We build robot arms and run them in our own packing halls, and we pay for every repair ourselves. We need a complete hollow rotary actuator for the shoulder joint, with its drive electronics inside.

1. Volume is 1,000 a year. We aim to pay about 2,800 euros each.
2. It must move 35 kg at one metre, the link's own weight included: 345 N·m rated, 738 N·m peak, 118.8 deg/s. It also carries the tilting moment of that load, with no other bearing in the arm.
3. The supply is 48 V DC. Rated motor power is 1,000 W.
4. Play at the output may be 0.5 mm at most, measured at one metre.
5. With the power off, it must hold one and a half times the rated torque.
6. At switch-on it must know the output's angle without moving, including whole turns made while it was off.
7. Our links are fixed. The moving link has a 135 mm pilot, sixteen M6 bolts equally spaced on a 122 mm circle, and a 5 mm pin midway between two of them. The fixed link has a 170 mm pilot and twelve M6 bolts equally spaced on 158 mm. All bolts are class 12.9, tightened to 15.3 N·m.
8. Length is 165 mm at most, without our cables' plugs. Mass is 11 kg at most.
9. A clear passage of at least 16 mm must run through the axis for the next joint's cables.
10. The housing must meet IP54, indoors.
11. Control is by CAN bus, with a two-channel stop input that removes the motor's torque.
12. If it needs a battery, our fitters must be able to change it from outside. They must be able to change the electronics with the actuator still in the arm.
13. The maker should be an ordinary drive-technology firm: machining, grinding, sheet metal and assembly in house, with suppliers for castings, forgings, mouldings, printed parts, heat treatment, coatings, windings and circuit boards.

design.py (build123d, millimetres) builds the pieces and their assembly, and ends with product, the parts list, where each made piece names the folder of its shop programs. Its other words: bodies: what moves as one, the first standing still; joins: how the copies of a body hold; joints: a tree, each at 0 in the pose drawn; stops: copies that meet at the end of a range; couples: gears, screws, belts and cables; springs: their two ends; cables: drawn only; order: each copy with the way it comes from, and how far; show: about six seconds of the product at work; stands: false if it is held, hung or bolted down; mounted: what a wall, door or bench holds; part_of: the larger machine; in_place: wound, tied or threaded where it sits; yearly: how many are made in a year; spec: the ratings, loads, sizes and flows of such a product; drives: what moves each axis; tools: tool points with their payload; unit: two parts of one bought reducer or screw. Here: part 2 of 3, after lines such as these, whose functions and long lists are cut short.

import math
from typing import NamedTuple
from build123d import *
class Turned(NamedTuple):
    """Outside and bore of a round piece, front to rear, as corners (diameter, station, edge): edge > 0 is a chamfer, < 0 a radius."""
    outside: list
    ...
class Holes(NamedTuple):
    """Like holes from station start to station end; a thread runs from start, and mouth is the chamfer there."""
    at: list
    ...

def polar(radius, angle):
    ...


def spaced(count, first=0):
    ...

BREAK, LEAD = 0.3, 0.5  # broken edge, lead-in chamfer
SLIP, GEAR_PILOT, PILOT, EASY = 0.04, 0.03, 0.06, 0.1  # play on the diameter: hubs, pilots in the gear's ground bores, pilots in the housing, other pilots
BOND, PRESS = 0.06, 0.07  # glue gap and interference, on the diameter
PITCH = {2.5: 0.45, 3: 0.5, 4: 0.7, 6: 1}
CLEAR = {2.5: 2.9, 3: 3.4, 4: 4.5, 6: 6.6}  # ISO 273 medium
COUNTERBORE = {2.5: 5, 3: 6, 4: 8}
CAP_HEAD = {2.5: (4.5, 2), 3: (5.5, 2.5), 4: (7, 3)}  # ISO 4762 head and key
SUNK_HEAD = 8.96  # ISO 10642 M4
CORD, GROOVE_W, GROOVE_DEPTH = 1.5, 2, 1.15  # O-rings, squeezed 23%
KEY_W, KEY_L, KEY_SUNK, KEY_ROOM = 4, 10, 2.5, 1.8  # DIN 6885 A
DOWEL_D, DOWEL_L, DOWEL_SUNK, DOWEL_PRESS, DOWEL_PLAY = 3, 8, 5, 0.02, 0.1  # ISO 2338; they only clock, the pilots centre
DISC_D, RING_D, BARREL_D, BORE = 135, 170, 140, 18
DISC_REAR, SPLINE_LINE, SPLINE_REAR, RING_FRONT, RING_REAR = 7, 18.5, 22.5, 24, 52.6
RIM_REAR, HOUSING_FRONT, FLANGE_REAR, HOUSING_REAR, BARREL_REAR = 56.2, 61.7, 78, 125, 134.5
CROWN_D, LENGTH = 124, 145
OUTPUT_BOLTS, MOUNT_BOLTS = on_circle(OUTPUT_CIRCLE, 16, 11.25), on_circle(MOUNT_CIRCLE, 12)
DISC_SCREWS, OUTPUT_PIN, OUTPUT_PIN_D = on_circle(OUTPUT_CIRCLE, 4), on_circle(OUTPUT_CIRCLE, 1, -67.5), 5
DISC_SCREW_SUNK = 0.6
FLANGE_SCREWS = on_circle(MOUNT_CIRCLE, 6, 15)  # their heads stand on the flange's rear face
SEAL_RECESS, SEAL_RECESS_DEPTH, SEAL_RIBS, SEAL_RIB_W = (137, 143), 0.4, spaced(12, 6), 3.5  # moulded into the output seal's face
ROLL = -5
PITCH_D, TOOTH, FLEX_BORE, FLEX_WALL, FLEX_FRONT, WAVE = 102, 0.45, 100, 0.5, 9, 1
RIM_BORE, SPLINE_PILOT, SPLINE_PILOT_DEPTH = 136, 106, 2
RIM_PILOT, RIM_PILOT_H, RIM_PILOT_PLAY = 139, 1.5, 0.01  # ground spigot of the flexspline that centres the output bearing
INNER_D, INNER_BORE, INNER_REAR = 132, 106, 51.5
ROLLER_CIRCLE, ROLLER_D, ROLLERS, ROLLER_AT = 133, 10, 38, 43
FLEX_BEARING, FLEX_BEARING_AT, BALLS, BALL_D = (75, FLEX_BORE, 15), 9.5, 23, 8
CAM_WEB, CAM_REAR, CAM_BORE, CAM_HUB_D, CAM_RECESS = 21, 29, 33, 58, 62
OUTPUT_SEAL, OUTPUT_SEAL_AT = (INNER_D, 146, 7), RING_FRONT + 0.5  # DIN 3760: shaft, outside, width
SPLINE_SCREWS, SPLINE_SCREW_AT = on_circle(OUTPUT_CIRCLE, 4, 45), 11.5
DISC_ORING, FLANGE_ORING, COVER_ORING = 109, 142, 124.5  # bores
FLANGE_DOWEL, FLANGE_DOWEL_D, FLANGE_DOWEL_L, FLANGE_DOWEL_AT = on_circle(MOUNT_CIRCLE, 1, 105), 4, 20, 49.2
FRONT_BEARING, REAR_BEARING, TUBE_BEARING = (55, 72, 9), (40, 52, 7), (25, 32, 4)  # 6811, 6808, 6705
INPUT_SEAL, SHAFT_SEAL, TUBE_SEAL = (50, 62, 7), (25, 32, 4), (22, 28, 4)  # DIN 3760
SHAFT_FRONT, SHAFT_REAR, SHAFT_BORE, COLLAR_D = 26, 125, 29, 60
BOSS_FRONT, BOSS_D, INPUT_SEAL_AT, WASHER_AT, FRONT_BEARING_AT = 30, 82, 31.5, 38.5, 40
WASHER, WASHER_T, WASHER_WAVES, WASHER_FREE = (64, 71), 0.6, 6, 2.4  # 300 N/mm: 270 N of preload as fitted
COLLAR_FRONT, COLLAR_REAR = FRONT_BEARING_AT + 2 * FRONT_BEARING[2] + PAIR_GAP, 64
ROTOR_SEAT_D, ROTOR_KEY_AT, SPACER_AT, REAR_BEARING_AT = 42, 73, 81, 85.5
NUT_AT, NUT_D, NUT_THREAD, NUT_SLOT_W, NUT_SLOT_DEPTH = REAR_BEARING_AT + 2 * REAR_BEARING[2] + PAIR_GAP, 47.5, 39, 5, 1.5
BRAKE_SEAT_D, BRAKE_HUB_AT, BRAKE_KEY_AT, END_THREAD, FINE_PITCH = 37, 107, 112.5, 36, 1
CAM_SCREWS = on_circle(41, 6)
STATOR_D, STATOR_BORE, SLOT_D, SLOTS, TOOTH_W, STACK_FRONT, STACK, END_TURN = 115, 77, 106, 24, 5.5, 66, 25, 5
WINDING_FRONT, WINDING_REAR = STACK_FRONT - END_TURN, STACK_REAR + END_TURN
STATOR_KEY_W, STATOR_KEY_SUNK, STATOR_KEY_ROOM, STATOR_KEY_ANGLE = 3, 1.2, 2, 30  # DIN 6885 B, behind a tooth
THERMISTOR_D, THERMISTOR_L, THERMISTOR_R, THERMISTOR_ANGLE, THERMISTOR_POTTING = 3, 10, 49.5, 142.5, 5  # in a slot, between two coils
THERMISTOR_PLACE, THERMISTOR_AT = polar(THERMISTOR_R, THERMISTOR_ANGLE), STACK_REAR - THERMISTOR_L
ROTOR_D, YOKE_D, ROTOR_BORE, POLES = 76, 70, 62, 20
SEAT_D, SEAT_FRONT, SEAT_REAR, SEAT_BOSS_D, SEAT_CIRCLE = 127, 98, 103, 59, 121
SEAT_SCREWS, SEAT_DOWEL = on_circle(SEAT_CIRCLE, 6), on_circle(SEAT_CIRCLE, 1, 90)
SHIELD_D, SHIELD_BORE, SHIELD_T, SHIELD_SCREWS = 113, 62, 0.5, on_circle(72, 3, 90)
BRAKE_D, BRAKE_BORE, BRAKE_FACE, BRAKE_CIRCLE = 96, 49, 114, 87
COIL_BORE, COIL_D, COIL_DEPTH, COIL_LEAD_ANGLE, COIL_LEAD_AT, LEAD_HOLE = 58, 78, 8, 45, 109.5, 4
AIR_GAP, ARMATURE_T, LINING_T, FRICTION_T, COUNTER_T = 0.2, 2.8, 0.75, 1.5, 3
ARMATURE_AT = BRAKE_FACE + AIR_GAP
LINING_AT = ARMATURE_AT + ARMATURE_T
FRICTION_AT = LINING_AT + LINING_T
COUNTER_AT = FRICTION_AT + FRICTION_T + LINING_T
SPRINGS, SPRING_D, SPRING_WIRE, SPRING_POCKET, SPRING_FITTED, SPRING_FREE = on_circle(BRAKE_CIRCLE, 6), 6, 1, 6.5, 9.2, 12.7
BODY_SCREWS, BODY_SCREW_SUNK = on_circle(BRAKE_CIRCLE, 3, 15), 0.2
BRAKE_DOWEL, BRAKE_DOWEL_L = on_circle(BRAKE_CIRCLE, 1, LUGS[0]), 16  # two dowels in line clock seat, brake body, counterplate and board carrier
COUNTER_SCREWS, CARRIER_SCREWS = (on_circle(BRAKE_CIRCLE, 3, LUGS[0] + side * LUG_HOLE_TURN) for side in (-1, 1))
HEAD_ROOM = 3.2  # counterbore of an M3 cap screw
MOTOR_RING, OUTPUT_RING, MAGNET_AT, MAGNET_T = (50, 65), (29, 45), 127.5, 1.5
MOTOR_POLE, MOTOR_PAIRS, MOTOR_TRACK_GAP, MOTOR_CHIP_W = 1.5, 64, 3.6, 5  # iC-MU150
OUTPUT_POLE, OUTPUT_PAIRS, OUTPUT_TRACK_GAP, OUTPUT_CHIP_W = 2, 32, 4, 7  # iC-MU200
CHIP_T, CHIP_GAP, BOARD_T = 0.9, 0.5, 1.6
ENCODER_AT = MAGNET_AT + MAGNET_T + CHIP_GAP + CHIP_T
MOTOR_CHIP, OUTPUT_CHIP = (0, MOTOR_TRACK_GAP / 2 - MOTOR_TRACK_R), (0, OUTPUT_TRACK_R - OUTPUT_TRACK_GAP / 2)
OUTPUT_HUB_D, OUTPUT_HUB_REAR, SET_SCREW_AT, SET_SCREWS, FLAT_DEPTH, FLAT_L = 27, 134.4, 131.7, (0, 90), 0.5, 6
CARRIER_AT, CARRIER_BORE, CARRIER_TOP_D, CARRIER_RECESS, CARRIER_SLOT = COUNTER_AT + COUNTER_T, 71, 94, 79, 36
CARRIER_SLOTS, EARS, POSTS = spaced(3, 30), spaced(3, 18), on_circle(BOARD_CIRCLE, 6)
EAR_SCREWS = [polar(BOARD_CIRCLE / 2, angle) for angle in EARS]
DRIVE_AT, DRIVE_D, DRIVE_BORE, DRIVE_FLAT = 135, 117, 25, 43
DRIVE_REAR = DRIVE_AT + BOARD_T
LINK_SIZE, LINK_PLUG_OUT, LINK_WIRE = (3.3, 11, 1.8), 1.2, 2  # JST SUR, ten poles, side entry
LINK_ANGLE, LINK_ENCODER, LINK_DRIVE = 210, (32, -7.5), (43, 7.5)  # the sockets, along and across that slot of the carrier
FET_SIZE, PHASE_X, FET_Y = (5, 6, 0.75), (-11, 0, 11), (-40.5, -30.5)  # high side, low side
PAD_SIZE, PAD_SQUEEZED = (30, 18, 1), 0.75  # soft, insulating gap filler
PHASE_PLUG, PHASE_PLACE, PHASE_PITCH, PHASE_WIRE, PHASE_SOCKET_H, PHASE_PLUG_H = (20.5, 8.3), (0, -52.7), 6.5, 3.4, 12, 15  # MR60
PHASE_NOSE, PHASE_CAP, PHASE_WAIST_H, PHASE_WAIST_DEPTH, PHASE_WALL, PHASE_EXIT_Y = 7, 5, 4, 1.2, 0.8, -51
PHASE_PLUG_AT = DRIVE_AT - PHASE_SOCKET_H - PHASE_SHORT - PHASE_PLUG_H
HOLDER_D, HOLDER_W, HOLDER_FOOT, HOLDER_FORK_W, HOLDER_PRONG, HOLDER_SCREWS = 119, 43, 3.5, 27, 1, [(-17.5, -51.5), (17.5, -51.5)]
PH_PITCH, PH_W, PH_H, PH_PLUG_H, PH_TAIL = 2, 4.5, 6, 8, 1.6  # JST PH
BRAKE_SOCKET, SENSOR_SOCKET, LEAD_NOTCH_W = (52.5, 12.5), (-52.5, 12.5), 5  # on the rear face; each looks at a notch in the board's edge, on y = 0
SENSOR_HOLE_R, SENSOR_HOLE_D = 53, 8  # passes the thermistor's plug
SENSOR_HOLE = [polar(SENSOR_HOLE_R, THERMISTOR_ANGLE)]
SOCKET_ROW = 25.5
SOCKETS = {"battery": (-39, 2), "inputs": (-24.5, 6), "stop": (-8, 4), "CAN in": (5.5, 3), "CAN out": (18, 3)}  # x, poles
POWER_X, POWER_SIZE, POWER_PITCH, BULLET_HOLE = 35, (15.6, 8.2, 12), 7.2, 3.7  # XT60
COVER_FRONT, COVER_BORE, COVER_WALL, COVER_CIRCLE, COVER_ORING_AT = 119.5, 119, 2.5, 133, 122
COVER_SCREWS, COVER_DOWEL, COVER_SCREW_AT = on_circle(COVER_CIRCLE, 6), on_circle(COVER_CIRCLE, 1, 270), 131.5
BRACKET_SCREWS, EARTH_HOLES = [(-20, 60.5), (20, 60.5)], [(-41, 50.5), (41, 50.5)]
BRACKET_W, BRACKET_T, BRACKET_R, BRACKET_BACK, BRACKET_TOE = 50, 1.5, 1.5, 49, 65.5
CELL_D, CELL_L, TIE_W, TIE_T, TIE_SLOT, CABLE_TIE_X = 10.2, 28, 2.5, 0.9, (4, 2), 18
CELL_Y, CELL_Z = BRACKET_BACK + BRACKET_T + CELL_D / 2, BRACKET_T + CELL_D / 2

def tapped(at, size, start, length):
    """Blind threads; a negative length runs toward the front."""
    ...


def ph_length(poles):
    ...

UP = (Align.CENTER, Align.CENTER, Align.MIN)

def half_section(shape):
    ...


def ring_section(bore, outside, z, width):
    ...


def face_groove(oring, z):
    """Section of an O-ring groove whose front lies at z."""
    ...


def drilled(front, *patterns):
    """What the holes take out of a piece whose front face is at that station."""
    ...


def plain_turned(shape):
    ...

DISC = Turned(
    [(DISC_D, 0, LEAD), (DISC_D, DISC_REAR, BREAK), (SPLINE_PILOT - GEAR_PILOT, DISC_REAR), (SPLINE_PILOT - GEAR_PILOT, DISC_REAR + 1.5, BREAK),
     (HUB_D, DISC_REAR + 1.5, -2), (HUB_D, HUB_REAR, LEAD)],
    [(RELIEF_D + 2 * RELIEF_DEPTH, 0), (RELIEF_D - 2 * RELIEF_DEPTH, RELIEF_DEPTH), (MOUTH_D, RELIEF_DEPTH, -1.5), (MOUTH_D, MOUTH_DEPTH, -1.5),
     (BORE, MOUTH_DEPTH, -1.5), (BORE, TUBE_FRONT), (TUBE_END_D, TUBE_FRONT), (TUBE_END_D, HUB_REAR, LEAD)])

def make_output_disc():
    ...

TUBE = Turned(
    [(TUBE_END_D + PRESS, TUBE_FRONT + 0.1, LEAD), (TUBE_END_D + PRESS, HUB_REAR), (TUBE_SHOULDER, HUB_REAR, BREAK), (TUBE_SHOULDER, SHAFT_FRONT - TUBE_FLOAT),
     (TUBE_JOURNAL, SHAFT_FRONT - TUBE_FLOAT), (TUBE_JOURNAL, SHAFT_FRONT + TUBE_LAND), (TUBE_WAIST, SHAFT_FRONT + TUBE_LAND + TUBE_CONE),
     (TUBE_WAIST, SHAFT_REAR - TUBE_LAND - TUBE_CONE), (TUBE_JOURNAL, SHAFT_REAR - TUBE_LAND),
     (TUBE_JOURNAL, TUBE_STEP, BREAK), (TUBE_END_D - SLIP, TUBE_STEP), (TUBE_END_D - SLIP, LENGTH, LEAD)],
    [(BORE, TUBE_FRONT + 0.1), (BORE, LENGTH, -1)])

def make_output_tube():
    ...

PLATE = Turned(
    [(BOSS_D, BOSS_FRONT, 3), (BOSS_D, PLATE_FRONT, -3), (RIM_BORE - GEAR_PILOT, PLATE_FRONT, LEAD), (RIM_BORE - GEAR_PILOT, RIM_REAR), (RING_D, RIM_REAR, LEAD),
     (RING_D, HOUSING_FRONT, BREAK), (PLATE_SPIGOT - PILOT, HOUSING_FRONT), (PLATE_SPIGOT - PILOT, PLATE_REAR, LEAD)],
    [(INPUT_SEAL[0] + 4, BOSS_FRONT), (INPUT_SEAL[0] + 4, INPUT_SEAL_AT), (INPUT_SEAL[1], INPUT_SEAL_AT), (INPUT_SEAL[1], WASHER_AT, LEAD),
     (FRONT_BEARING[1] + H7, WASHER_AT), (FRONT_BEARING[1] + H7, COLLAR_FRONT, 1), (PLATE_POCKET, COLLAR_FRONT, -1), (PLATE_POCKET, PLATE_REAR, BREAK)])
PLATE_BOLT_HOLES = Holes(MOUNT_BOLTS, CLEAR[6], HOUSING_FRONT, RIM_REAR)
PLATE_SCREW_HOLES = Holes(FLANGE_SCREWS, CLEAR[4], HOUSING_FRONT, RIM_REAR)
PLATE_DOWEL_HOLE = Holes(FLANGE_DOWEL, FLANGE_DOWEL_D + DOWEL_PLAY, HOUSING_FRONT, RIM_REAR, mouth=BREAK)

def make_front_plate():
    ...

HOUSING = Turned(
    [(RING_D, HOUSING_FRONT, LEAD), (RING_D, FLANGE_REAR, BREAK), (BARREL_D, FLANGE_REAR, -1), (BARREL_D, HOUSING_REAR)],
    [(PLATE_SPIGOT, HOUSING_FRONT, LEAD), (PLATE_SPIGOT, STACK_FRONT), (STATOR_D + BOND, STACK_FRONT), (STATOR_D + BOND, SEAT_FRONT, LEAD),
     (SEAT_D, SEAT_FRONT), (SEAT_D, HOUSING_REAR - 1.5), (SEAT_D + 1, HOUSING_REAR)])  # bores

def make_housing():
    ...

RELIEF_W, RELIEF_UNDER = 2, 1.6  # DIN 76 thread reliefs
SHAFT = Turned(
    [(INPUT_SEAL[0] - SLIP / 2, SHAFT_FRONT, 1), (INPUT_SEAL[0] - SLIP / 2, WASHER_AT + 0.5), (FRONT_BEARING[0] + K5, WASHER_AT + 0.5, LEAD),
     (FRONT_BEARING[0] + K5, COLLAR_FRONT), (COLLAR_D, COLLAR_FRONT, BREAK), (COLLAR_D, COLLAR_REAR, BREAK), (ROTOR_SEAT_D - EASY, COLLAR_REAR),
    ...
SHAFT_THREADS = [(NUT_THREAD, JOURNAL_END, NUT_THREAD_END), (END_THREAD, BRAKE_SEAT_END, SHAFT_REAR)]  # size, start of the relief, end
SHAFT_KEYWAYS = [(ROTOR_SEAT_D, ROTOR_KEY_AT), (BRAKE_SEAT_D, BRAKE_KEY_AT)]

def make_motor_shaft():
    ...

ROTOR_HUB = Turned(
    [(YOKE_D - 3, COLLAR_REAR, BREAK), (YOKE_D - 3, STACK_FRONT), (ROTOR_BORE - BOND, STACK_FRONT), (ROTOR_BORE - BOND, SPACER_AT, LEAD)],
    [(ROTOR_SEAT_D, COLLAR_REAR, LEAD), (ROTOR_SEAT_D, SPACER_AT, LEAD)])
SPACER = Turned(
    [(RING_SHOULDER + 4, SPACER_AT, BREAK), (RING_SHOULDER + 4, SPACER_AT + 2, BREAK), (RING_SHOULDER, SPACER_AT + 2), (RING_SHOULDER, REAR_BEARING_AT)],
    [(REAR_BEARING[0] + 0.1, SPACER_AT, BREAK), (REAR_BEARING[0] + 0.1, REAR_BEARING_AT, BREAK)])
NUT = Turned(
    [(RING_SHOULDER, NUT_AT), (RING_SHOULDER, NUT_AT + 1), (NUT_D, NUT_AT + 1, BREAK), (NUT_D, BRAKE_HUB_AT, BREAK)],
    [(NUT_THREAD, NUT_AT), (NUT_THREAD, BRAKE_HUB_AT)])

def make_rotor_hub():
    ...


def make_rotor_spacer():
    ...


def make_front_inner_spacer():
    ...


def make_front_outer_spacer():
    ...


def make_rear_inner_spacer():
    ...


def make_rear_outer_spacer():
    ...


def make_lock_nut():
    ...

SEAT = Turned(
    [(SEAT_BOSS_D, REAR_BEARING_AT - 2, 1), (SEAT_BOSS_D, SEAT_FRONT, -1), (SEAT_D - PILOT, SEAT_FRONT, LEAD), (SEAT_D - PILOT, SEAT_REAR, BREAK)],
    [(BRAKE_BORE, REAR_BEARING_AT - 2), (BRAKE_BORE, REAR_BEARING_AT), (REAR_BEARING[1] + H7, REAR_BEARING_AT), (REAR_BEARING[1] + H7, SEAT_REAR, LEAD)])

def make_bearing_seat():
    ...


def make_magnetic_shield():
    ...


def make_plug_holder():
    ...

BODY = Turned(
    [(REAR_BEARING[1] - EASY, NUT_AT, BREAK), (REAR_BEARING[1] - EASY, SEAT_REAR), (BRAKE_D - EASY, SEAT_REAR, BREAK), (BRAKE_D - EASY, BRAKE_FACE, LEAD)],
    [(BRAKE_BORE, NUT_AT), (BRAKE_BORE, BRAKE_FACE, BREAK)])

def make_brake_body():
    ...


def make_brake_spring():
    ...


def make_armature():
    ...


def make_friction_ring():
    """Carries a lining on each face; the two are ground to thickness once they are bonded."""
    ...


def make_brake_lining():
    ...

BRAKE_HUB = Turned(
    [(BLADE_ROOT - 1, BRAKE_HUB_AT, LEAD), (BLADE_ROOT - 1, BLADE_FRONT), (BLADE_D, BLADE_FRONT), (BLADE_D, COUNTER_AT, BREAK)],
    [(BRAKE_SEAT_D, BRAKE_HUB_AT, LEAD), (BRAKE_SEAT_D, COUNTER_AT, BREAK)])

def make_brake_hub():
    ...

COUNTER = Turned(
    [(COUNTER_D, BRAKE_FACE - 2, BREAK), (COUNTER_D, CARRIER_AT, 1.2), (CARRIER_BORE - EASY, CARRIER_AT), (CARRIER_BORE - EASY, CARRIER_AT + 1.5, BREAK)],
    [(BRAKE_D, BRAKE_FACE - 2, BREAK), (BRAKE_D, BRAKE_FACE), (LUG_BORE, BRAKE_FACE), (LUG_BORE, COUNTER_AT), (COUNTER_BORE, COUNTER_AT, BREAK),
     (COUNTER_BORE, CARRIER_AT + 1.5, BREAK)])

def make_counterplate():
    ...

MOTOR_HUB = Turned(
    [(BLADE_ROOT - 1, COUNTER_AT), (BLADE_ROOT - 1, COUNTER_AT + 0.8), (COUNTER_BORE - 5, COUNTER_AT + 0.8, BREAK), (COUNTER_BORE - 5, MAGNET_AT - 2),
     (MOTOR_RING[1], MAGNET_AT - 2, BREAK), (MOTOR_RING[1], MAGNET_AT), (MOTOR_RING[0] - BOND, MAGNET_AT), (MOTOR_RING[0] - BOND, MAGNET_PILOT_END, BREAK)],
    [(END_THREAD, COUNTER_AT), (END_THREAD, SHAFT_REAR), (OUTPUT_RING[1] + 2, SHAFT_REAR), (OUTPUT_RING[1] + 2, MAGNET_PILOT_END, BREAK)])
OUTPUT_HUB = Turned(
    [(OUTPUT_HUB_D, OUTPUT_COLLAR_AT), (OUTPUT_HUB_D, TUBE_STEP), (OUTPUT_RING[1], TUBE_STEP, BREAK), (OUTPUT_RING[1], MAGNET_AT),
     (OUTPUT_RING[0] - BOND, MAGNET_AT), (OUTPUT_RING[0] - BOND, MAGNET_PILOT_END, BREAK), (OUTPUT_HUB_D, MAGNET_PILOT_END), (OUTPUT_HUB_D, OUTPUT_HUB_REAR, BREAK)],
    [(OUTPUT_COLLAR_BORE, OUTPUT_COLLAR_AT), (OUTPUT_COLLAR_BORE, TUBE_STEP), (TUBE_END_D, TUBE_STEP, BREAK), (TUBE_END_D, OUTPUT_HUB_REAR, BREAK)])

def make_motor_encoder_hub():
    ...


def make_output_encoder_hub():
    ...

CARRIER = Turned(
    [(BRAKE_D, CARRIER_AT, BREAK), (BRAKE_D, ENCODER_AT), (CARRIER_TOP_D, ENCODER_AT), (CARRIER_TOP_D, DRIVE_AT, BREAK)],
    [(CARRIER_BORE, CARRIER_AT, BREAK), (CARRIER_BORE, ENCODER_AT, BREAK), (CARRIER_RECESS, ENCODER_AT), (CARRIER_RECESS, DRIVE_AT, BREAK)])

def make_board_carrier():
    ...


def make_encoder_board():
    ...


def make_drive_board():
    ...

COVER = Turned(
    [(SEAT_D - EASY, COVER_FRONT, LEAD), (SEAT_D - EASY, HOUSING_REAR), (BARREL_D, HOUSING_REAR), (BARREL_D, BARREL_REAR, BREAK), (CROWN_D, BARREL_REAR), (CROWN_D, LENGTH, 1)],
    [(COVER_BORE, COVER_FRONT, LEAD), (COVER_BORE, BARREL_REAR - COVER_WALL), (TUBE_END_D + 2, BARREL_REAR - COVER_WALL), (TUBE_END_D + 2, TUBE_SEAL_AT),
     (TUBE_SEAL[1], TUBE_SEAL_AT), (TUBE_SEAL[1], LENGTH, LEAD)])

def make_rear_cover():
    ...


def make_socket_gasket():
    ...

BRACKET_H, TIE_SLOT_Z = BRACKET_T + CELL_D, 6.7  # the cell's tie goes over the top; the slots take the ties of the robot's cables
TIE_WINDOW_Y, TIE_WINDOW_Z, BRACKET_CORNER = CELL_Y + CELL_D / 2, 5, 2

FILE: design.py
def make_cable_bracket():
    with BuildPart() as bracket:
        with BuildSketch(Plane.YZ) as angle:
            inner = BRACKET_BACK + BRACKET_T
            Polygon((BRACKET_BACK, 0), (BRACKET_TOE, 0), (BRACKET_TOE, BRACKET_T), (inner, BRACKET_T), (inner, BRACKET_H), (BRACKET_BACK, BRACKET_H), align=None)
            fillet(angle.vertices().sort_by_distance((BRACKET_BACK, 0))[0], BRACKET_R + BRACKET_T)
            fillet(angle.vertices().sort_by_distance((inner, BRACKET_T))[0], BRACKET_R)
        extrude(amount=BRACKET_W / 2, both=True)
        fillet(bracket.edges().filter_by(Axis.Z).group_by(Axis.Y)[-1] + bracket.edges().filter_by(Axis.Y).group_by(Axis.Z)[-1], BRACKET_CORNER)
        with Locations((0, TIE_WINDOW_Y)):  # the tie passes under the cell, through the bend
            Box(TIE_SLOT[0], BRACKET_W, TIE_WINDOW_Z, align=(Align.CENTER, Align.MAX, Align.MIN), mode=Mode.SUBTRACT)
        with Locations(*[(x, BRACKET_BACK, TIE_SLOT_Z) for x in (-CABLE_TIE_X, CABLE_TIE_X)]):
            Box(TIE_SLOT[0], 4 * BRACKET_T, TIE_SLOT[1], align=UP, mode=Mode.SUBTRACT)
        with Locations(*BRACKET_SCREWS):
            Hole(CLEAR[3] / 2)
    return bracket.part


# Bought: the gear unit
OUTER_RING = Turned(
    [(RING_D, RING_FRONT, LEAD), (RING_D, RING_REAR, BREAK)],
    [(OUTPUT_SEAL[1], RING_FRONT, BREAK), (OUTPUT_SEAL[1], OUTPUT_SEAL_AT + OUTPUT_SEAL[2]), (INNER_D + 2, OUTPUT_SEAL_AT + OUTPUT_SEAL[2]),
     (INNER_D + 2, RING_REAR - RIM_PILOT_H - BREAK), (RIM_PILOT, RING_REAR - RIM_PILOT_H - BREAK), (RIM_PILOT, RING_REAR, BREAK)])
INNER_RING = Turned([(INNER_D, SPLINE_REAR, BREAK), (INNER_D, INNER_REAR, BREAK)], [(INNER_BORE, SPLINE_REAR), (INNER_BORE, INNER_REAR, 1)])
SPLINE = Turned(
    [(DISC_D, DISC_REAR, BREAK), (DISC_D, SPLINE_LINE - BREAK), (DISC_D - 2 * BREAK, SPLINE_LINE), (DISC_D, SPLINE_LINE + BREAK), (DISC_D, SPLINE_REAR, BREAK),
     (INNER_BORE, SPLINE_REAR), (INNER_BORE, RING_FRONT + 1, BREAK)],
    [(SPLINE_PILOT, DISC_REAR, BREAK), (SPLINE_PILOT, DISC_REAR + SPLINE_PILOT_DEPTH), (PITCH_D + 0.3, DISC_REAR + SPLINE_PILOT_DEPTH), (PITCH_D + 0.3, RING_FRONT + 1)])
FLEX_CUP_D = FLEX_BORE + 2 * FLEX_WALL
FLEXSPLINE = Turned(
    [(FLEX_CUP_D + 2 * TOOTH, FLEX_FRONT), (FLEX_CUP_D + 2 * TOOTH, RING_FRONT + 1), (FLEX_CUP_D, RING_FRONT + 4), (FLEX_CUP_D, RING_REAR, -1.5),
     (RIM_BORE, RING_REAR, -0.5), (RIM_BORE, RING_REAR - RIM_PILOT_H), (RIM_PILOT - RIM_PILOT_PLAY, RING_REAR - RIM_PILOT_H, BREAK), (RIM_PILOT - RIM_PILOT_PLAY, RING_REAR),
     (RING_D, RING_REAR, LEAD), (RING_D, RIM_REAR, LEAD)],
    [(FLEX_BORE, FLEX_FRONT), (FLEX_BORE, RING_REAR + FLEX_WALL, -2), (RIM_BORE, RING_REAR + FLEX_WALL, -0.5), (RIM_BORE, RIM_REAR, LEAD)])
CAM = Turned(
    [(FLEX_BORE, FLEX_BEARING_AT), (FLEX_BORE, FLEX_BEARING_AT + FLEX_BEARING[2]), (CAM_HUB_D, FLEX_BEARING_AT + FLEX_BEARING[2]), (CAM_HUB_D, CAM_REAR, LEAD)],
    [(CAM_RECESS, FLEX_BEARING_AT, LEAD), (CAM_RECESS, CAM_WEB, -2), (CAM_BORE, CAM_WEB), (CAM_BORE, SHAFT_FRONT), (INPUT_SEAL[0], SHAFT_FRONT), (INPUT_SEAL[0], CAM_REAR, LEAD)])
OUTER_RING_THREADS = tapped(FLANGE_SCREWS, 4, RING_REAR, -11)
OUTER_RING_DOWEL_HOLE = PLATE_DOWEL_HOLE._replace(start=RING_REAR, end=FLANGE_DOWEL_AT - 1, blind=True)
OUTPUT_THREADS, INNER_RING_THREADS = tapped(OUTPUT_BOLTS, 6, SPLINE_REAR, 12), tapped(SPLINE_SCREWS, 4, SPLINE_REAR, 11)
SPLINE_THREADS = tapped(DISC_SCREWS, 4, DISC_REAR, 11)


def raceway(front):
    with BuildSketch(Plane.XZ) as vee:
        with Locations((ROLLER_CIRCLE / 2, ROLLER_AT - front)):
            Rectangle(ROLLER_D, ROLLER_D, rotation=45)
    return vee.sketch


def make_bearing_outer_ring():
    with BuildPart() as ring:
        revolve(half_section(OUTER_RING), Axis.Z)
        revolve(raceway(RING_FRONT), Axis.Z, mode=Mode.SUBTRACT)
        revolve(face_groove(FLANGE_ORING, RING_REAR - GROOVE_DEPTH - RING_FRONT), Axis.Z, mode=Mode.SUBTRACT)
        add(drilled(RING_FRONT, Holes(MOUNT_BOLTS, CLEAR[6], RING_FRONT, RING_REAR, mouth=BREAK), OUTER_RING_THREADS, OUTER_RING_DOWEL_HOLE), mode=Mode.SUBTRACT)
    return ring.part


def make_bearing_inner_ring():
    with BuildPart() as ring:
        revolve(half_section(INNER_RING), Axis.Z)
        revolve(raceway(SPLINE_REAR), Axis.Z, mode=Mode.SUBTRACT)
        revolve(face_groove(DISC_ORING, 0), Axis.Z, mode=Mode.SUBTRACT)
        add(drilled(SPLINE_REAR, OUTPUT_THREADS, INNER_RING_THREADS), mode=Mode.SUBTRACT)
    return ring.part


def make_crossed_rollers():
    with BuildPart() as rollers:
        revolve(ring_section(ROLLER_CIRCLE - 4, ROLLER_CIRCLE + 4, -2, 4), Axis.Z)  # the spacers as one ring
        with Locations(*[Rot(Z=angle) * Pos(X=ROLLER_CIRCLE / 2) * Rot(Y=45 * (-1) ** k) for k, angle in enumerate(spaced(ROLLERS))]):
            Cylinder((ROLLER_D - SLIP) / 2, ROLLER_D - 0.5)
    return rollers.part


def make_circular_spline():
    with BuildPart() as spline:
        revolve(half_section(SPLINE), Axis.Z)
        add(drilled(DISC_REAR, Holes(OUTPUT_BOLTS, CLEAR[6], DISC_REAR, SPLINE_REAR), Holes(SPLINE_SCREWS, CLEAR[4], DISC_REAR, SPLINE_REAR),
                    Holes(OUTPUT_PIN, OUTPUT_PIN_D, DISC_REAR, DISC_REAR + 8, True), SPLINE_THREADS), mode=Mode.SUBTRACT)
        add(drilled(DISC_REAR, Holes(SPLINE_SCREWS, COUNTERBORE[4], DISC_REAR, SPLINE_SCREW_AT)), mode=Mode.SUBTRACT)
    return spline.part


def make_flexspline():
    with BuildPart() as hat:
        revolve(half_section(FLEXSPLINE), Axis.Z)
        add(drilled(FLEX_FRONT, *[holes._replace(start=RIM_REAR, end=RING_REAR) for holes in (PLATE_BOLT_HOLES, PLATE_SCREW_HOLES, PLATE_DOWEL_HOLE)]), mode=Mode.SUBTRACT)
    return hat.part


def oval(major):
    """The wave generator's curve with that major axis."""
    with BuildSketch() as curve:
        Ellipse(major / 2, major / 2 - WAVE)
    return curve.sketch


def make_wave_generator():
    with BuildPart() as cam:
        revolve(half_section(CAM), Axis.Z)
        extrude(oval(FLEX_BEARING[0]), CAM.rear - CAM.front, mode=Mode.INTERSECT)
        add(drilled(CAM.front, Holes(CAM_SCREWS, CLEAR[4], CAM_WEB, SHAFT_FRONT)), mode=Mode.SUBTRACT)
    return cam.part


def make_flexible_bearing():
    bore, outside, width = FLEX_BEARING
    middle = (bore + outside) / 2
    with BuildPart() as bearing:
        with BuildSketch():
            add(oval(outside - SLIP))
            add(oval(middle + BALL_D - 1), mode=Mode.SUBTRACT)
            add(oval(middle - BALL_D + 1))
            add(oval(bore), mode=Mode.SUBTRACT)
        extrude(amount=width)
        with Locations(*[Pos(polar(middle / 2, angle)[0], polar(middle / 2 - WAVE, angle)[1], width / 2) * Rot(Z=angle + 90) for angle in spaced(BALLS, 5)]):
            Sphere(BALL_D / 2)
    return bearing.part


# Bought: motor, brake coil and encoder parts
def make_motor_stator():
    with BuildPart() as stator:
        with BuildSketch(Plane.XY.offset(END_TURN)):
            Circle(STATOR_D / 2)
            Circle(SLOT_D / 2, mode=Mode.SUBTRACT)
            with PolarLocations((STATOR_BORE + SLOT_D) / 4, SLOTS):
                Rectangle((SLOT_D - STATOR_BORE) / 2 + 2, TOOTH_W)
            with PolarLocations(STATOR_BORE / 2, SLOTS):  # tooth shoes
                Rectangle(3, TOOTH_W + 3)
            Circle(STATOR_BORE / 2, mode=Mode.SUBTRACT)
        extrude(amount=STACK)
        chamfer(stator.edges().filter_by(GeomType.CIRCLE).group_by(SortBy.RADIUS)[-1], LEAD)
        with BuildPart(mode=Mode.PRIVATE) as coil:
            with BuildSketch(Plane.YZ):
                RectangleRounded(TOOTH_W + 4.5, STACK + 2 * END_TURN - 1, 3, align=(Align.CENTER, Align.MIN))
            extrude(amount=(SLOT_D - STATOR_BORE) / 2 - 4)
        with PolarLocations(STATOR_BORE / 2 + 2.5, SLOTS):
            add(coil.part)
        revolve(ring_section(STATOR_BORE + 12, STATOR_D - 4, STACK + 2 * END_TURN - 2, 2), Axis.Z)  # ring that joins the coils
        with BuildSketch(Plane.XY.offset(END_TURN)):  # key notch
            with PolarLocations(STATOR_D / 2, 1, STATOR_KEY_ANGLE):
                Rectangle(2 * STATOR_KEY_SUNK, STATOR_KEY_W)
        extrude(amount=STACK, mode=Mode.SUBTRACT)
        with Locations((*THERMISTOR_PLACE, WINDING_REAR - WINDING_FRONT)):  # resin fills the slot round the thermistor
            Cylinder(THERMISTOR_POTTING / 2, WINDING_REAR - THERMISTOR_AT + 1, align=(Align.CENTER, Align.CENTER, Align.MAX))
            Hole((THERMISTOR_D + BOND) / 2, WINDING_REAR - THERMISTOR_AT)
    return stator.part


def make_motor_rotor():
    with BuildPart() as rotor:
        with BuildSketch():
            Circle(ROTOR_D / 2)
            with PolarLocations(ROTOR_D / 2, POLES):  # gaps between the magnets
                Rectangle(ROTOR_D - YOKE_D, 1.5, mode=Mode.SUBTRACT)
            Circle(ROTOR_BORE / 2, mode=Mode.SUBTRACT)
        extrude(amount=STACK)
        chamfer(rotor.edges().filter_by(GeomType.CIRCLE).group_by(SortBy.RADIUS)[0], LEAD)
    return rotor.part


def plain_ring(bore, outside, width, edge=BREAK):
    return plain_turned(Turned([(outside, 0, edge), (outside, width, edge)], [(bore, 0, edge), (bore, width, edge)]))


def block(length, width, height):
    with BuildPart() as piece:
        Box(length, width, height, align=UP)
    return piece.part


# Bought: bearings, seals and fasteners
BALL_SHARE, LAND_SHARE = 0.55, 0.35  # of a ball bearing's radial section


def make_inner_ring(bore, outside, width):
    section = (outside - bore) / 2
    land = bore + 2 * LAND_SHARE * section
    with BuildPart() as ring:
        revolve(half_section(Turned([(land, 0), (land, width)], [(bore, 0, BREAK), (bore, width, BREAK)])), Axis.Z)
        with Locations((0, 0, width / 2)):
            Torus((bore + outside) / 4, (BALL_SHARE * section + SLIP) / 2, mode=Mode.SUBTRACT)
    return ring.part


def make_outer_ring(bore, outside, width):
    # Balls and seals are one solid with the outer ring
    section, track = (outside - bore) / 2, (bore + outside) / 4
    land = outside - 2 * LAND_SHARE * section
    with BuildPart() as ring:
        revolve(half_section(Turned([(outside, 0, BREAK), (outside, width, BREAK)], [(land, 0), (land, width)])), Axis.Z)
        for z in BREAK, width - 2 * BREAK:
            revolve(ring_section(bore + 2 * LAND_SHARE * section + 0.1, land, z, BREAK), Axis.Z)
        with Locations((0, 0, width / 2)), PolarLocations(track, round(math.pi * track / section)):
            Sphere(BALL_SHARE * section / 2, rotation=(0, 90, 0))
    return ring.part


def make_lip_seal(shaft, outside, width):
    """Closed face at z = 0; the lip is drawn 0.1 into its shaft."""
    wall, lip = (outside - shaft) / 4, shaft - 0.2
    return plain_turned(Turned(
        [(outside, 0, BREAK), (outside, width, BREAK)],
        [(shaft + wall / 4, 0), (shaft + wall / 4, width * 0.5), (lip, width * 0.7), (shaft + wall / 3, width * 0.9), (shaft + 1.5 * wall, width * 0.9),
         (shaft + 1.5 * wall, width * 0.3), (outside - wall, width * 0.3), (outside - wall, width)]))


def make_output_seal():
    with BuildPart() as seal:
        add(make_lip_seal(*OUTPUT_SEAL))
        with BuildSketch():
            Circle(SEAL_RECESS[1] / 2)
            Circle(SEAL_RECESS[0] / 2, mode=Mode.SUBTRACT)
            with PolarLocations(sum(SEAL_RECESS) / 4, len(SEAL_RIBS), SEAL_RIBS[0]):
                Rectangle(SEAL_RECESS[1] - SEAL_RECESS[0], SEAL_RIB_W, mode=Mode.SUBTRACT)
        extrude(amount=SEAL_RECESS_DEPTH, mode=Mode.SUBTRACT)
    return seal.part


def make_oring(bore):
    with BuildPart() as ring:
        Torus((bore + CORD) / 2, CORD / 2)
    return ring.part


def make_wave_washer(proud=0.2):
    """Squeezed from its free height, and drawn a little higher than the gap that it presses open."""
    rise = FRONT_BEARING_AT - WASHER_AT - WASHER_T + proud
    rims = [Edge.make_spline([(*polar(d / 2, angle), rise * (1 + polar(1, WASHER_WAVES * angle)[0]) / 2) for angle in spaced(12 * WASHER_WAVES)], periodic=True) for d in WASHER]
    with BuildPart() as washer:
        add(Solid.extrude(Face.make_surface_from_curves(*rims), (0, 0, WASHER_T)))
    return washer.part


def screw(d, length, head, top, key):
    """A socket screw; head lists the corners of its half section, up to the level top."""
    with BuildPart() as piece:
        with BuildSketch(Plane.XZ):
            Polygon((0, -length), (0.4 * d, -length), (d / 2, 0.1 * d - length), *head, (0, top), align=None)
        revolve(axis=Axis.Z)
        with BuildSketch(Plane.XY.offset(top)):
            RegularPolygon(key / 2, 6, major_radius=False, rotation=30)
        extrude(amount=-0.6 * key, mode=Mode.SUBTRACT)
    return piece.part


def make_cap_screw(d, length):
    head, key = CAP_HEAD[d]
    return screw(d, length, [(d / 2, 0), (head / 2, 0), (head / 2, 0.9 * d), (head / 2 - 0.1 * d, d)], d, key)


def make_sunk_screw(length):
    return screw(4, length, [(2, 2 - SUNK_HEAD / 2), (SUNK_HEAD / 2, 0)], 0, 2.5)  # ISO 10642 M4


def make_button_screw(length):
    return screw(3, length, [(1.5, 0), (2.85, 0), (2.85, 0.25), (2.6, 0.7), (2, 1.25), (1.3, 1.65)], 1.65, 2)  # ISO 7380 M3


def make_set_screw(length):
    return screw(3, length, [(1.5, 0)], 0, 1.5)  # ISO 4026 M3


def make_pin(d, length):
    with BuildPart() as pin:
        Cylinder(d / 2, length, align=UP)
        chamfer(pin.edges().filter_by(GeomType.CIRCLE), BREAK)
    return pin.part


def make_key():
    with BuildPart() as key:
        with BuildSketch(Plane.YZ):
            SlotOverall(KEY_L, KEY_W, rotation=90)
        extrude(amount=KEY_W)
    return key.part


# Bought: plugs, sockets and the cable tie
def ph_mouth(poles, z, grip=0):
    """The keyed outline that a PH plug and its socket share."""
    with BuildSketch(Plane.XY.offset(z)) as mouth:
        Rectangle(ph_length(poles) - 1 + grip, PH_W - 1)
        Rectangle((poles - 1) * PH_PITCH - 1, PH_W / 2, align=(Align.CENTER, Align.MIN))
    return mouth.sketch


def make_ph_socket(poles, tail=0):
    """The side-entry kind has a tail, in which its pins turn down to the board."""
    with BuildPart() as socket:
        with Locations((0, 0, -tail)):
            Box(ph_length(poles), PH_W, PH_H + tail, align=UP)
        extrude(ph_mouth(poles, 1.5), PH_H, mode=Mode.SUBTRACT)
        with GridLocations(PH_PITCH, 0, poles, 1):
            Box(0.5, 0.5, PH_H - 1, align=UP)
    return socket.part


def make_ph_plug():
    with BuildPart() as plug:
        extrude(ph_mouth(2, 1.5, PRESS), PH_H - 1.5)
        with Locations((0, 0, PH_H)):
            Box(ph_length(2), PH_W, PH_PLUG_H - PH_H, align=UP)
        with GridLocations(PH_PITCH, 0, 2, 1):
            Box(0.5, 0.5, PH_H - 1, align=UP, mode=Mode.SUBTRACT)
    return plug.part


def make_power_socket():
    length, width, height = POWER_SIZE
    with BuildPart() as socket:
        Box(length, width, height, align=UP)
        with BuildSketch(Plane.XY.offset(height)) as mouth:
            Rectangle(length - 1.6, width - 1.6)
            chamfer(mouth.vertices().group_by(Axis.X)[0], 2)  # key at the minus pole
        extrude(amount=-8, mode=Mode.SUBTRACT)
        with GridLocations(POWER_PITCH, 0, 2, 1):
            Cylinder(1.75, height - 1, align=UP)
    return socket.part


def phase_outline(z, inset=0):
    with BuildSketch(Plane.XY.offset(z)) as outline:
        SlotOverall(*(size - 2 * inset for size in PHASE_PLUG))
    return outline.sketch


def phase_pins(z):
    """Three bullets and the key."""
    with BuildSketch(Plane.XY.offset(z)) as pins:
        with GridLocations(PHASE_PITCH, 0, 3, 1):
            Circle(1.75)
        with Locations((PHASE_PITCH / 2, PHASE_PLUG[1] / 2)):
            Rectangle(1.5, 2, align=(Align.CENTER, Align.MAX))
    return pins.sketch


def make_motor_socket(pins_sunk=1.5):
    with BuildPart() as socket:
        extrude(phase_outline(0), PHASE_SOCKET_H)
        extrude(phase_outline(0, PHASE_WALL), PHASE_NOSE, mode=Mode.SUBTRACT)
        chamfer(socket.faces().sort_by(Axis.Z)[0].inner_wires()[0].edges(), LEAD)
        extrude(phase_pins(pins_sunk), PHASE_NOSE - pins_sunk)
    return socket.part


def make_motor_plug():
    with BuildPart() as plug:
        extrude(phase_outline(0), PHASE_CAP)
        extrude(phase_outline(PHASE_CAP, PHASE_WAIST_DEPTH), PHASE_WAIST_H)  # the grip, as one waist all round
        extrude(phase_outline(PHASE_CAP + PHASE_WAIST_H), PHASE_PLUG_H - PHASE_CAP - PHASE_WAIST_H)
        extrude(phase_outline(PHASE_PLUG_H, PHASE_WALL + EASY / 2), PHASE_NOSE)
        chamfer(plug.edges().group_by(Axis.Z)[-1], LEAD)
        extrude(phase_pins(PHASE_PLUG_H), PHASE_NOSE, mode=Mode.SUBTRACT)
        with GridLocations(PHASE_PITCH, 0, 3, 1):
            Cylinder(PHASE_WIRE / 2 + 0.3, PHASE_CAP - 1, align=UP, mode=Mode.SUBTRACT)
    return plug.part


def in_slot(along, across):
    """A place in the carrier's slot that the encoder cable leaves by."""
    return tuple(a + b for a, b in zip(polar(along, LINK_ANGLE), polar(across, LINK_ANGLE + 90)))


def link_mouth(grip=0):
    with BuildSketch(Plane.YZ.offset(-0.5)) as mouth:
        with Locations((0, LINK_SIZE[2] / 2)):
            Rectangle(LINK_SIZE[1] - 1.4 + grip, LINK_SIZE[2] - 0.6)
        chamfer(mouth.vertices().group_by(Axis.Y)[0], 0.5)  # key
    return mouth.sketch


def make_link_socket():
    with BuildPart() as socket:
        Box(*LINK_SIZE, align=UP)
        extrude(link_mouth(), LINK_SIZE[0], mode=Mode.SUBTRACT)
    return socket.part


def make_link_plug():
    with BuildPart() as plug:
        extrude(link_mouth(PRESS), LINK_SIZE[0] / 2 + LINK_PLUG_OUT)
        with Locations((LINK_SIZE[0] / 2, 0)):
            Box(LINK_PLUG_OUT, *LINK_SIZE[1:], align=(Align.MIN, Align.CENTER, Align.MIN))
    return plug.part


def make_grommet(hole, bore, collar, length):
    with BuildPart() as grommet:
        revolve(ring_section(bore, hole, -length, length), Axis.Z)
        revolve(ring_section(bore, collar, 0, 1), Axis.Z)
    return grommet.part


def make_cable_tie():
    """About the cell's axis, round the cell and the bracket's upright."""
    with BuildPart() as tie:
        with BuildSketch(Plane.YZ):
            for grow, mode in (TIE_T, Mode.ADD), (0, Mode.SUBTRACT):
                Circle(CELL_D / 2 + grow, mode=mode)
                Rectangle(CELL_D / 2 + BRACKET_T + grow, CELL_D + 2 * grow, align=(Align.MAX, Align.CENTER), mode=mode)
        extrude(amount=TIE_W / 2, both=True)
        with Locations((0, CELL_D / 2)):
            Box(TIE_W + 2, 3.5, 4.5, align=(Align.CENTER, Align.MIN, Align.CENTER))
    return tie.part


# Places
AXIS = Location((0, 0, RING_D / 2), (-90, 0, 0))
FRAME = AXIS * Rot(Z=ROLL)
FLIP = Rot(X=180)


def at(station, place=(0, 0), frame=FRAME):
    return frame * Pos(*place, station)


LINK_ENDS = [at(ENCODER_AT + BOARD_T, in_slot(*LINK_ENCODER)) * Rot(Z=LINK_ANGLE), at(DRIVE_REAR, in_slot(*LINK_DRIVE)) * Rot(Z=LINK_ANGLE)]

if __name__ == "__main__":
    disc_oring, flange_oring = make_oring(DISC_ORING), make_oring(FLANGE_ORING)
    dowel, key, spring, lining = make_pin(DOWEL_D, DOWEL_L), make_key(), make_brake_spring(), make_brake_lining()
    front_inner, front_outer = make_inner_ring(*FRONT_BEARING), make_outer_ring(*FRONT_BEARING)
    rear_inner, rear_outer = make_inner_ring(*REAR_BEARING), make_outer_ring(*REAR_BEARING)
    front_pair, rear_pair = (FRONT_BEARING_AT, COLLAR_FRONT - FRONT_BEARING[2]), (REAR_BEARING_AT, NUT_AT - REAR_BEARING[2])
    disc_screw, body_screw, set_screw = make_sunk_screw(16), make_sunk_screw(12), make_set_screw(3)
    spline_screw, flange_screw, cam_screw = make_cap_screw(4, 20), make_cap_screw(4, 35), make_cap_screw(4, 12)
    seat_screw, cover_screw = make_cap_screw(3, 10), make_cap_screw(2.5, 12)
    shield_screw, bracket_screw, board_screw = make_button_screw(5), make_button_screw(6), make_button_screw(8)
    mosfet, plug, side_socket = block(*FET_SIZE), make_ph_plug(), make_ph_socket(2, PH_TAIL)
    link_socket, link_plug = make_link_socket(), make_link_plug()
    socket = {poles: make_ph_socket(poles) for poles in (2, 3, 4, 6)}
    rear_socket = {name: at(DRIVE_REAR, (x, SOCKET_ROW)) for name, (x, _) in SOCKETS.items()}
    side_entry = [at(DRIVE_REAR + PH_W / 2, p) * Rot(X=90) for p in (BRAKE_SOCKET, SENSOR_SOCKET)]
    assembly = Compound(children=[
        at(HOUSING.front) * make_housing(),  # Housing-1
        at(PLATE.front) * make_front_plate(),  # Front plate-1
        at(COVER.front) * make_rear_cover(),  # Rear cover-1
        at(DISC.front, frame=AXIS) * make_output_disc(),  # Output disc-1

        at(TUBE.front, frame=AXIS) * make_output_tube(),  # Output tube-1
        *[at(DISC_SCREW_SUNK, p, AXIS) * FLIP * disc_screw for p in DISC_SCREWS],  # Disc screw
        *[at(groove + GROOVE_DEPTH / 2) * disc_oring for groove in (DISC_REAR - GROOVE_DEPTH, SPLINE_REAR)],  # Disc O-ring
        at(OUTER_RING.front) * make_bearing_outer_ring(),  # Output bearing outer ring-1
        at(INNER_RING.front, frame=AXIS) * make_bearing_inner_ring(),  # Output bearing inner ring-1
        at(ROLLER_AT, frame=AXIS) * Rot(Z=90) * make_crossed_rollers(),  # Crossed rollers-1
        at(SPLINE.front, frame=AXIS) * make_circular_spline(),  # Circular spline-1
        at(FLEXSPLINE.front) * make_flexspline(),  # Flexspline-1
        at(CAM.front, frame=AXIS) * Rot(Z=120) * make_wave_generator(),  # Wave generator-1
        at(FLEX_BEARING_AT, frame=AXIS) * Rot(Z=120) * make_flexible_bearing(),  # Flexible bearing-1
        at(OUTPUT_SEAL_AT) * make_output_seal(),  # Output seal-1
        *[at(SPLINE_SCREW_AT, p, AXIS) * FLIP * spline_screw for p in SPLINE_SCREWS],  # Spline screw
        *[at(FLANGE_REAR, p) * flange_screw for p in FLANGE_SCREWS],  # Flange screw
        *[at(groove + GROOVE_DEPTH / 2) * flange_oring for groove in (RIM_REAR, HOUSING_FRONT, RING_REAR - GROOVE_DEPTH)],  # Flange O-ring
        at(FLANGE_DOWEL_AT, FLANGE_DOWEL[0]) * make_pin(FLANGE_DOWEL_D, FLANGE_DOWEL_L),  # Flange dowel-1
        at(SEAT_FRONT - DOWEL_SUNK, SEAT_DOWEL[0]) * dowel,  # Dowel-1
        at(HOUSING_REAR - DOWEL_SUNK, COVER_DOWEL[0]) * dowel,  # Dowel-2
        at(SEAT_REAR - DOWEL_SUNK, BRAKE_DOWEL[0]) * dowel,  # Dowel-3
        at((BRAKE_FACE + CARRIER_AT - BRAKE_DOWEL_L) / 2, BRAKE_DOWEL[0]) * make_pin(DOWEL_D, BRAKE_DOWEL_L),  # Brake dowel-1
        at(INPUT_SEAL_AT + INPUT_SEAL[2]) * FLIP * make_lip_seal(*INPUT_SEAL),  # Input seal-1
        at(WASHER_AT) * make_wave_washer(),  # Wave washer-1
        at(SHAFT.front, frame=AXIS) * make_motor_shaft(),  # Motor shaft-1
        *[at(CAM_WEB, p, AXIS) * FLIP * cam_screw for p in CAM_SCREWS],  # Cam screw
        *[at(station) * front_inner for station in front_pair],  # Front bearing inner ring
        *[at(station) * front_outer for station in front_pair],  # Front bearing outer ring
        *[at(station) * rear_inner for station in rear_pair],  # Rear bearing inner ring
        *[at(station) * rear_outer for station in rear_pair],  # Rear bearing outer ring
        at(FRONT_BEARING_AT + FRONT_BEARING[2]) * make_front_inner_spacer(),  # Front inner spacer-1
        at(FRONT_BEARING_AT + FRONT_BEARING[2]) * make_front_outer_spacer(),  # Front outer spacer-1
        at(REAR_BEARING_AT + REAR_BEARING[2]) * make_rear_inner_spacer(),  # Rear inner spacer-1
        at(REAR_BEARING_AT + REAR_BEARING[2]) * make_rear_outer_spacer(),  # Rear outer spacer-1
        at(SHAFT_FRONT + SHAFT_SEAL[2]) * FLIP * make_lip_seal(*SHAFT_SEAL),  # Shaft seal-1
        at(SHAFT_REAR - TUBE_BEARING[2]) * make_inner_ring(*TUBE_BEARING),  # Tube bearing inner ring-1
        at(SHAFT_REAR - TUBE_BEARING[2]) * make_outer_ring(*TUBE_BEARING),  # Tube bearing outer ring-1
        *[at(station, (seat / 2 - KEY_SUNK, 0), AXIS) * key for seat, station in SHAFT_KEYWAYS],  # Key
        at(WINDING_FRONT) * make_motor_stator(),  # Motor stator-1
        at(STACK_FRONT) * Rot(Z=STATOR_KEY_ANGLE) * Pos(X=(STATOR_D + STATOR_KEY_W) / 2 - STATOR_KEY_SUNK) * block(STATOR_KEY_W, STATOR_KEY_W, STACK),  # Stator key-1
        at(THERMISTOR_AT, THERMISTOR_PLACE) * make_pin(THERMISTOR_D, THERMISTOR_L),  # Thermistor-1
        at(STACK_FRONT) * make_motor_rotor(),  # Motor rotor-1
        at(ROTOR_HUB.front, frame=AXIS) * make_rotor_hub(),  # Rotor hub-1
        at(SPACER.front) * make_rotor_spacer(),  # Rotor spacer-1
        at(NUT.front) * make_lock_nut(),  # Lock nut-1
        at(SEAT.front) * make_bearing_seat(),  # Bearing seat-1
        *[at(SEAT_REAR, p) * seat_screw for p in SEAT_SCREWS],  # Seat screw
        at(SEAT_FRONT - SHIELD_T) * make_magnetic_shield(),  # Magnetic shield-1
        *[at(SEAT_FRONT - SHIELD_T, p) * FLIP * shield_screw for p in SHIELD_SCREWS],  # Shield screw
        at(BODY.front) * make_brake_body(),  # Brake body-1
        *[at(SEAT_FRONT + BODY_SCREW_SUNK, p) * FLIP * body_screw for p in BODY_SCREWS],  # Body screw
        at(BRAKE_FACE - COIL_DEPTH) * plain_ring(COIL_BORE + 0.4, COIL_D - 0.4, COIL_DEPTH - 0.5),  # Brake coil-1
        at(COIL_LEAD_AT, polar(BRAKE_D / 2, COIL_LEAD_ANGLE)) * Rot(Z=COIL_LEAD_ANGLE) * Rot(Y=90) * make_grommet(LEAD_HOLE, bore=2.9, collar=6, length=8),  # Grommet-1
        at(SEAT_REAR, SENSOR_HOLE[0]) * make_grommet(SENSOR_HOLE_D, bore=6, collar=9.5, length=5),  # Slit grommet-1
        *[at(ARMATURE_AT - SPRING_FITTED, p) * spring for p in SPRINGS],  # Brake spring
        at(ARMATURE_AT) * make_armature(),  # Armature-1
        at(FRICTION_AT, frame=AXIS) * make_friction_ring(),  # Friction ring-1
        *[at(station) * lining for station in (LINING_AT, COUNTER_AT - LINING_T)],  # Brake lining
        at(BRAKE_HUB.front, frame=AXIS) * make_brake_hub(),  # Brake hub-1
        at(COUNTER.front) * make_counterplate(),  # Counterplate-1
        *[at(CARRIER_AT - HEAD_ROOM, p) * seat_screw for p in COUNTER_SCREWS],  # Counterplate screw
        at(MOTOR_HUB.front) * make_motor_encoder_hub(),  # Motor encoder hub-1
        at(MAGNET_AT) * plain_ring(*MOTOR_RING, MAGNET_T),  # Motor magnet ring-1
        at(OUTPUT_HUB.front, frame=AXIS) * make_output_encoder_hub(),  # Output encoder hub-1
        at(MAGNET_AT) * plain_ring(*OUTPUT_RING, MAGNET_T),  # Output magnet ring-1
        *[at(SET_SCREW_AT, polar(OUTPUT_HUB_D / 2, angle), AXIS) * Rot(Z=angle) * Rot(Y=90) * set_screw for angle in SET_SCREWS],  # Set screw
        at(CARRIER.front) * make_board_carrier(),  # Board carrier-1
        *[at(ENCODER_AT - HEAD_ROOM, p) * seat_screw for p in CARRIER_SCREWS],  # Carrier screw
        at(ENCODER_AT) * make_encoder_board(),  # Encoder board-1
        at(ENCODER_AT - CHIP_T, MOTOR_CHIP) * block(MOTOR_CHIP_W, MOTOR_CHIP_W, CHIP_T),  # Encoder chip-1
        at(ENCODER_AT - CHIP_T, OUTPUT_CHIP) * block(OUTPUT_CHIP_W, OUTPUT_CHIP_W, CHIP_T),  # Output encoder chip-1
        *[place * link_socket for place in LINK_ENDS],  # Ten-pole socket
        *[place * link_plug for place in LINK_ENDS],  # Ten-pole plug
        at(DRIVE_AT) * make_drive_board(),  # Drive board-1
        *[at(ENCODER_AT + BOARD_T, p) * board_screw for p in EAR_SCREWS],  # Board screw
        *[at(DRIVE_REAR, p) * board_screw for p in POSTS],  # Board screw
        *[at(DRIVE_REAR, (x, y)) * mosfet for x in PHASE_X for y in FET_Y],  # MOSFET
        at(DRIVE_REAR + FET_SIZE[2], (0, sum(FET_Y) / 2)) * block(*PAD_SIZE),  # Thermal pad-1
        at(DRIVE_AT - PHASE_SOCKET_H, PHASE_PLACE) * make_motor_socket(),  # Phase socket-1
        at(PHASE_PLUG_AT, PHASE_PLACE) * make_motor_plug(),  # Phase plug-1
        at(SEAT_REAR) * make_plug_holder(),  # Plug holder-1
        *[at(SEAT_REAR + HOLDER_FOOT, p) * board_screw for p in HOLDER_SCREWS],  # Holder screw
        *[place * side_socket for place in side_entry],  # Side-entry socket
        rear_socket["battery"] * socket[2],  # Two-pole socket-1
        *[place * plug for place in (*side_entry, rear_socket["battery"])],  # Two-pole plug
        *[rear_socket[name] * socket[3] for name in ("CAN in", "CAN out")],  # CAN socket
        rear_socket["stop"] * socket[4],  # STO socket-1
        rear_socket["inputs"] * socket[6],  # Input socket-1
        at(DRIVE_REAR, (POWER_X, SOCKET_ROW)) * make_power_socket(),  # Power socket-1
        at(DRIVE_REAR, (0, SOCKET_ROW)) * make_socket_gasket(),  # Socket gasket-1
        at(COVER_ORING_AT) * make_oring(COVER_ORING),  # Cover O-ring-1
        at(LENGTH) * FLIP * make_lip_seal(*TUBE_SEAL),  # Tube seal-1
        *[at(COVER_SCREW_AT, p) * cover_screw for p in COVER_SCREWS],  # Cover screw
        at(BARREL_REAR) * make_cable_bracket(),  # Cable bracket-1
        *[at(BARREL_REAR + BRACKET_T, p) * bracket_screw for p in BRACKET_SCREWS],  # Bracket screw
        *[at(BARREL_REAR, p) * shield_screw for p in EARTH_HOLES],  # Earth screw
        at(BARREL_REAR + CELL_Z, (-CELL_L / 2, CELL_Y)) * Rot(Y=90) * make_pin(CELL_D, CELL_L),  # Backup cell-1
        at(BARREL_REAR + CELL_Z, (0, CELL_Y)) * make_cable_tie(),  # Cable tie-1
    ])


# Product
def point(station, place=(0, 0)):
    return [round(v, 3) for v in at(station, place).position]


def heading(x, y, z):
    return [round(v, 4) for v in at(z, (x, y)).position - FRAME.position]


def copies(name, count, first=1):
    return [f"{name}-{k}" for k in range(first, first + count)]


def thread_list(front, *patterns):
    return [{"male": False, "d": h.thread, "pitch": PITCH[h.thread], "from": [x, y, h.start - front],
             "to": [x, y, h.start - front + math.copysign(h.thread_length, h.end - h.start)]} for h in patterns for x, y in h.at]


def fine_thread(male, d, start, end, front):
    return {"male": male, "d": d, "pitch": FINE_PITCH, "from": [0, 0, start - front], "to": [0, 0, end - front]}


def made(name, material, finish, **more):
    return {name: {"folder": name.lower().replace(" ", "_"), "material": material, "finish": finish, **more}}


def bought(name, material, finish, grams, **more):
    return {"bought": name, "material": material, "finish": finish, "grams": grams, **more}


def ball_bearing(name, number, sizes, grams):
    title = "ball bearing {}-2RS {} x {} x {}".format(number, *sizes)
    return {f"{name} {ring} ring": bought(title, BEARING_STEEL, "steel", grams * share) for ring, share in (("inner", 0.4), ("outer", 0.6))}


def rings(name, k):
    return [f"{name} inner ring-{k}", f"{name} outer ring-{k}"]


def from_front(travel, *names):
    return {"put": list(names), "from": [0, -1, 0], "travel": travel}


def from_rear(travel, *names):
    return {"put": list(names), "from": [0, 1, 0], "travel": travel}


def group(name, first, *steps):
    return {"group": name, "steps": [{"put": [first]}, *steps]}


def lead(d, colour, *way):
    return {"d": d, "finish": f"{colour} rubber", "through": [["frame", point(station, place), heading(*along)] for station, place, along in way]}


def round_brake(station, radius, angle, sense):
    """A point of a lead that runs round the brake, inside the housing's wall."""
    return station, polar(radius, angle), (*polar(sense, angle + 90), 0)


def to_side_entry(socket, side):
    """The end of a lead: through the drive board's notch and over into its plug."""
    x, y = socket[0] + side * PH_PITCH / 2, socket[1] - PH_PLUG_H
    return (ENCODER_AT, (x, 0), REARWARD), (DRIVE_REAR + PH_W / 2 - y, (x, 0), REARWARD), (DRIVE_REAR + PH_W / 2, (x, y), (0, 1, 0))


REARWARD, FORWARD = (0, 0, 1), (0, 0, -1)
LINK_BACK, LINK_RISE, LINK_TURN = LINK_SIZE[0] / 2 + LINK_PLUG_OUT, LINK_WIRE / 2 + 0.1, 49
PAIR = ((-1, "red"), (1, "black"))
ALUMINIUM, STRONG_ALUMINIUM, BEARING_STEEL = "aluminium 6061-T6", "aluminium 7075-T6", "bearing steel 100Cr6"
GEAR = "strain wave reducer, hat type, size 40, ratio 100, with crossed roller output bearing"
MOTOR = "frameless brushless motor 115 x 25, 48 V 1000 W"
CENTRE, ALONG = [0, ROLLER_AT, RING_D / 2], [0, 1, 0]
ENCODER_CHIPS = ["Encoder chip-1", "Output encoder chip-1"]
BOARD_REAR_PARTS = [*copies("MOSFET", 6), "Ten-pole socket-2", *copies("Side-entry socket", 2), "Two-pole socket-1", *copies("CAN socket", 2),
                    "STO socket-1", "Input socket-1", "Power socket-1"]

product = {
    "name": "Hollow-shaft robot joint actuator, 170 mm",
    "yearly": 1000,
    "part_of": "robot arm",
    "stands": False,
    "mounted": ["Output bearing outer ring-1", "Housing-1"],
    "pieces": {
        **made("Housing", ALUMINIUM, "aluminium"),
        **made("Front plate", ALUMINIUM, "aluminium"),
        **made("Rear cover", ALUMINIUM, "aluminium"),
        **made("Output disc", STRONG_ALUMINIUM, "aluminium"),
        **made("Output tube", ALUMINIUM, "black anodised aluminium"),
        **made("Motor shaft", "alloy steel 42CrMo4", "steel", threads=[fine_thread(True, d, start + RELIEF_W, end, SHAFT.front) for d, start, end in SHAFT_THREADS]),
        **made("Rotor hub", STRONG_ALUMINIUM, "aluminium"),
        **made("Rotor spacer", STRONG_ALUMINIUM, "aluminium"),
        **made("Front inner spacer", "steel C45", "steel"),
        **made("Front outer spacer", "steel C45", "steel"),
        **made("Rear inner spacer", "steel C45", "steel"),
        **made("Rear outer spacer", "steel C45", "steel"),
        **made("Lock nut", "steel C45", "blackened steel", threads=[fine_thread(False, NUT_THREAD, NUT.front, NUT.rear, NUT.front)]),
        **made("Bearing seat", ALUMINIUM, "aluminium"),
        **made("Magnetic shield", "steel DC01", "zinc steel"),
        **made("Brake body", "mild steel S235", "zinc steel"),
        **made("Brake spring", "spring steel", "steel"),
        **made("Armature", "mild steel S235", "blackened steel"),
        **made("Friction ring", STRONG_ALUMINIUM, "aluminium"),
        **made("Brake hub", "steel C45", "blackened steel"),
        **made("Counterplate", "steel C45", "blackened steel"),
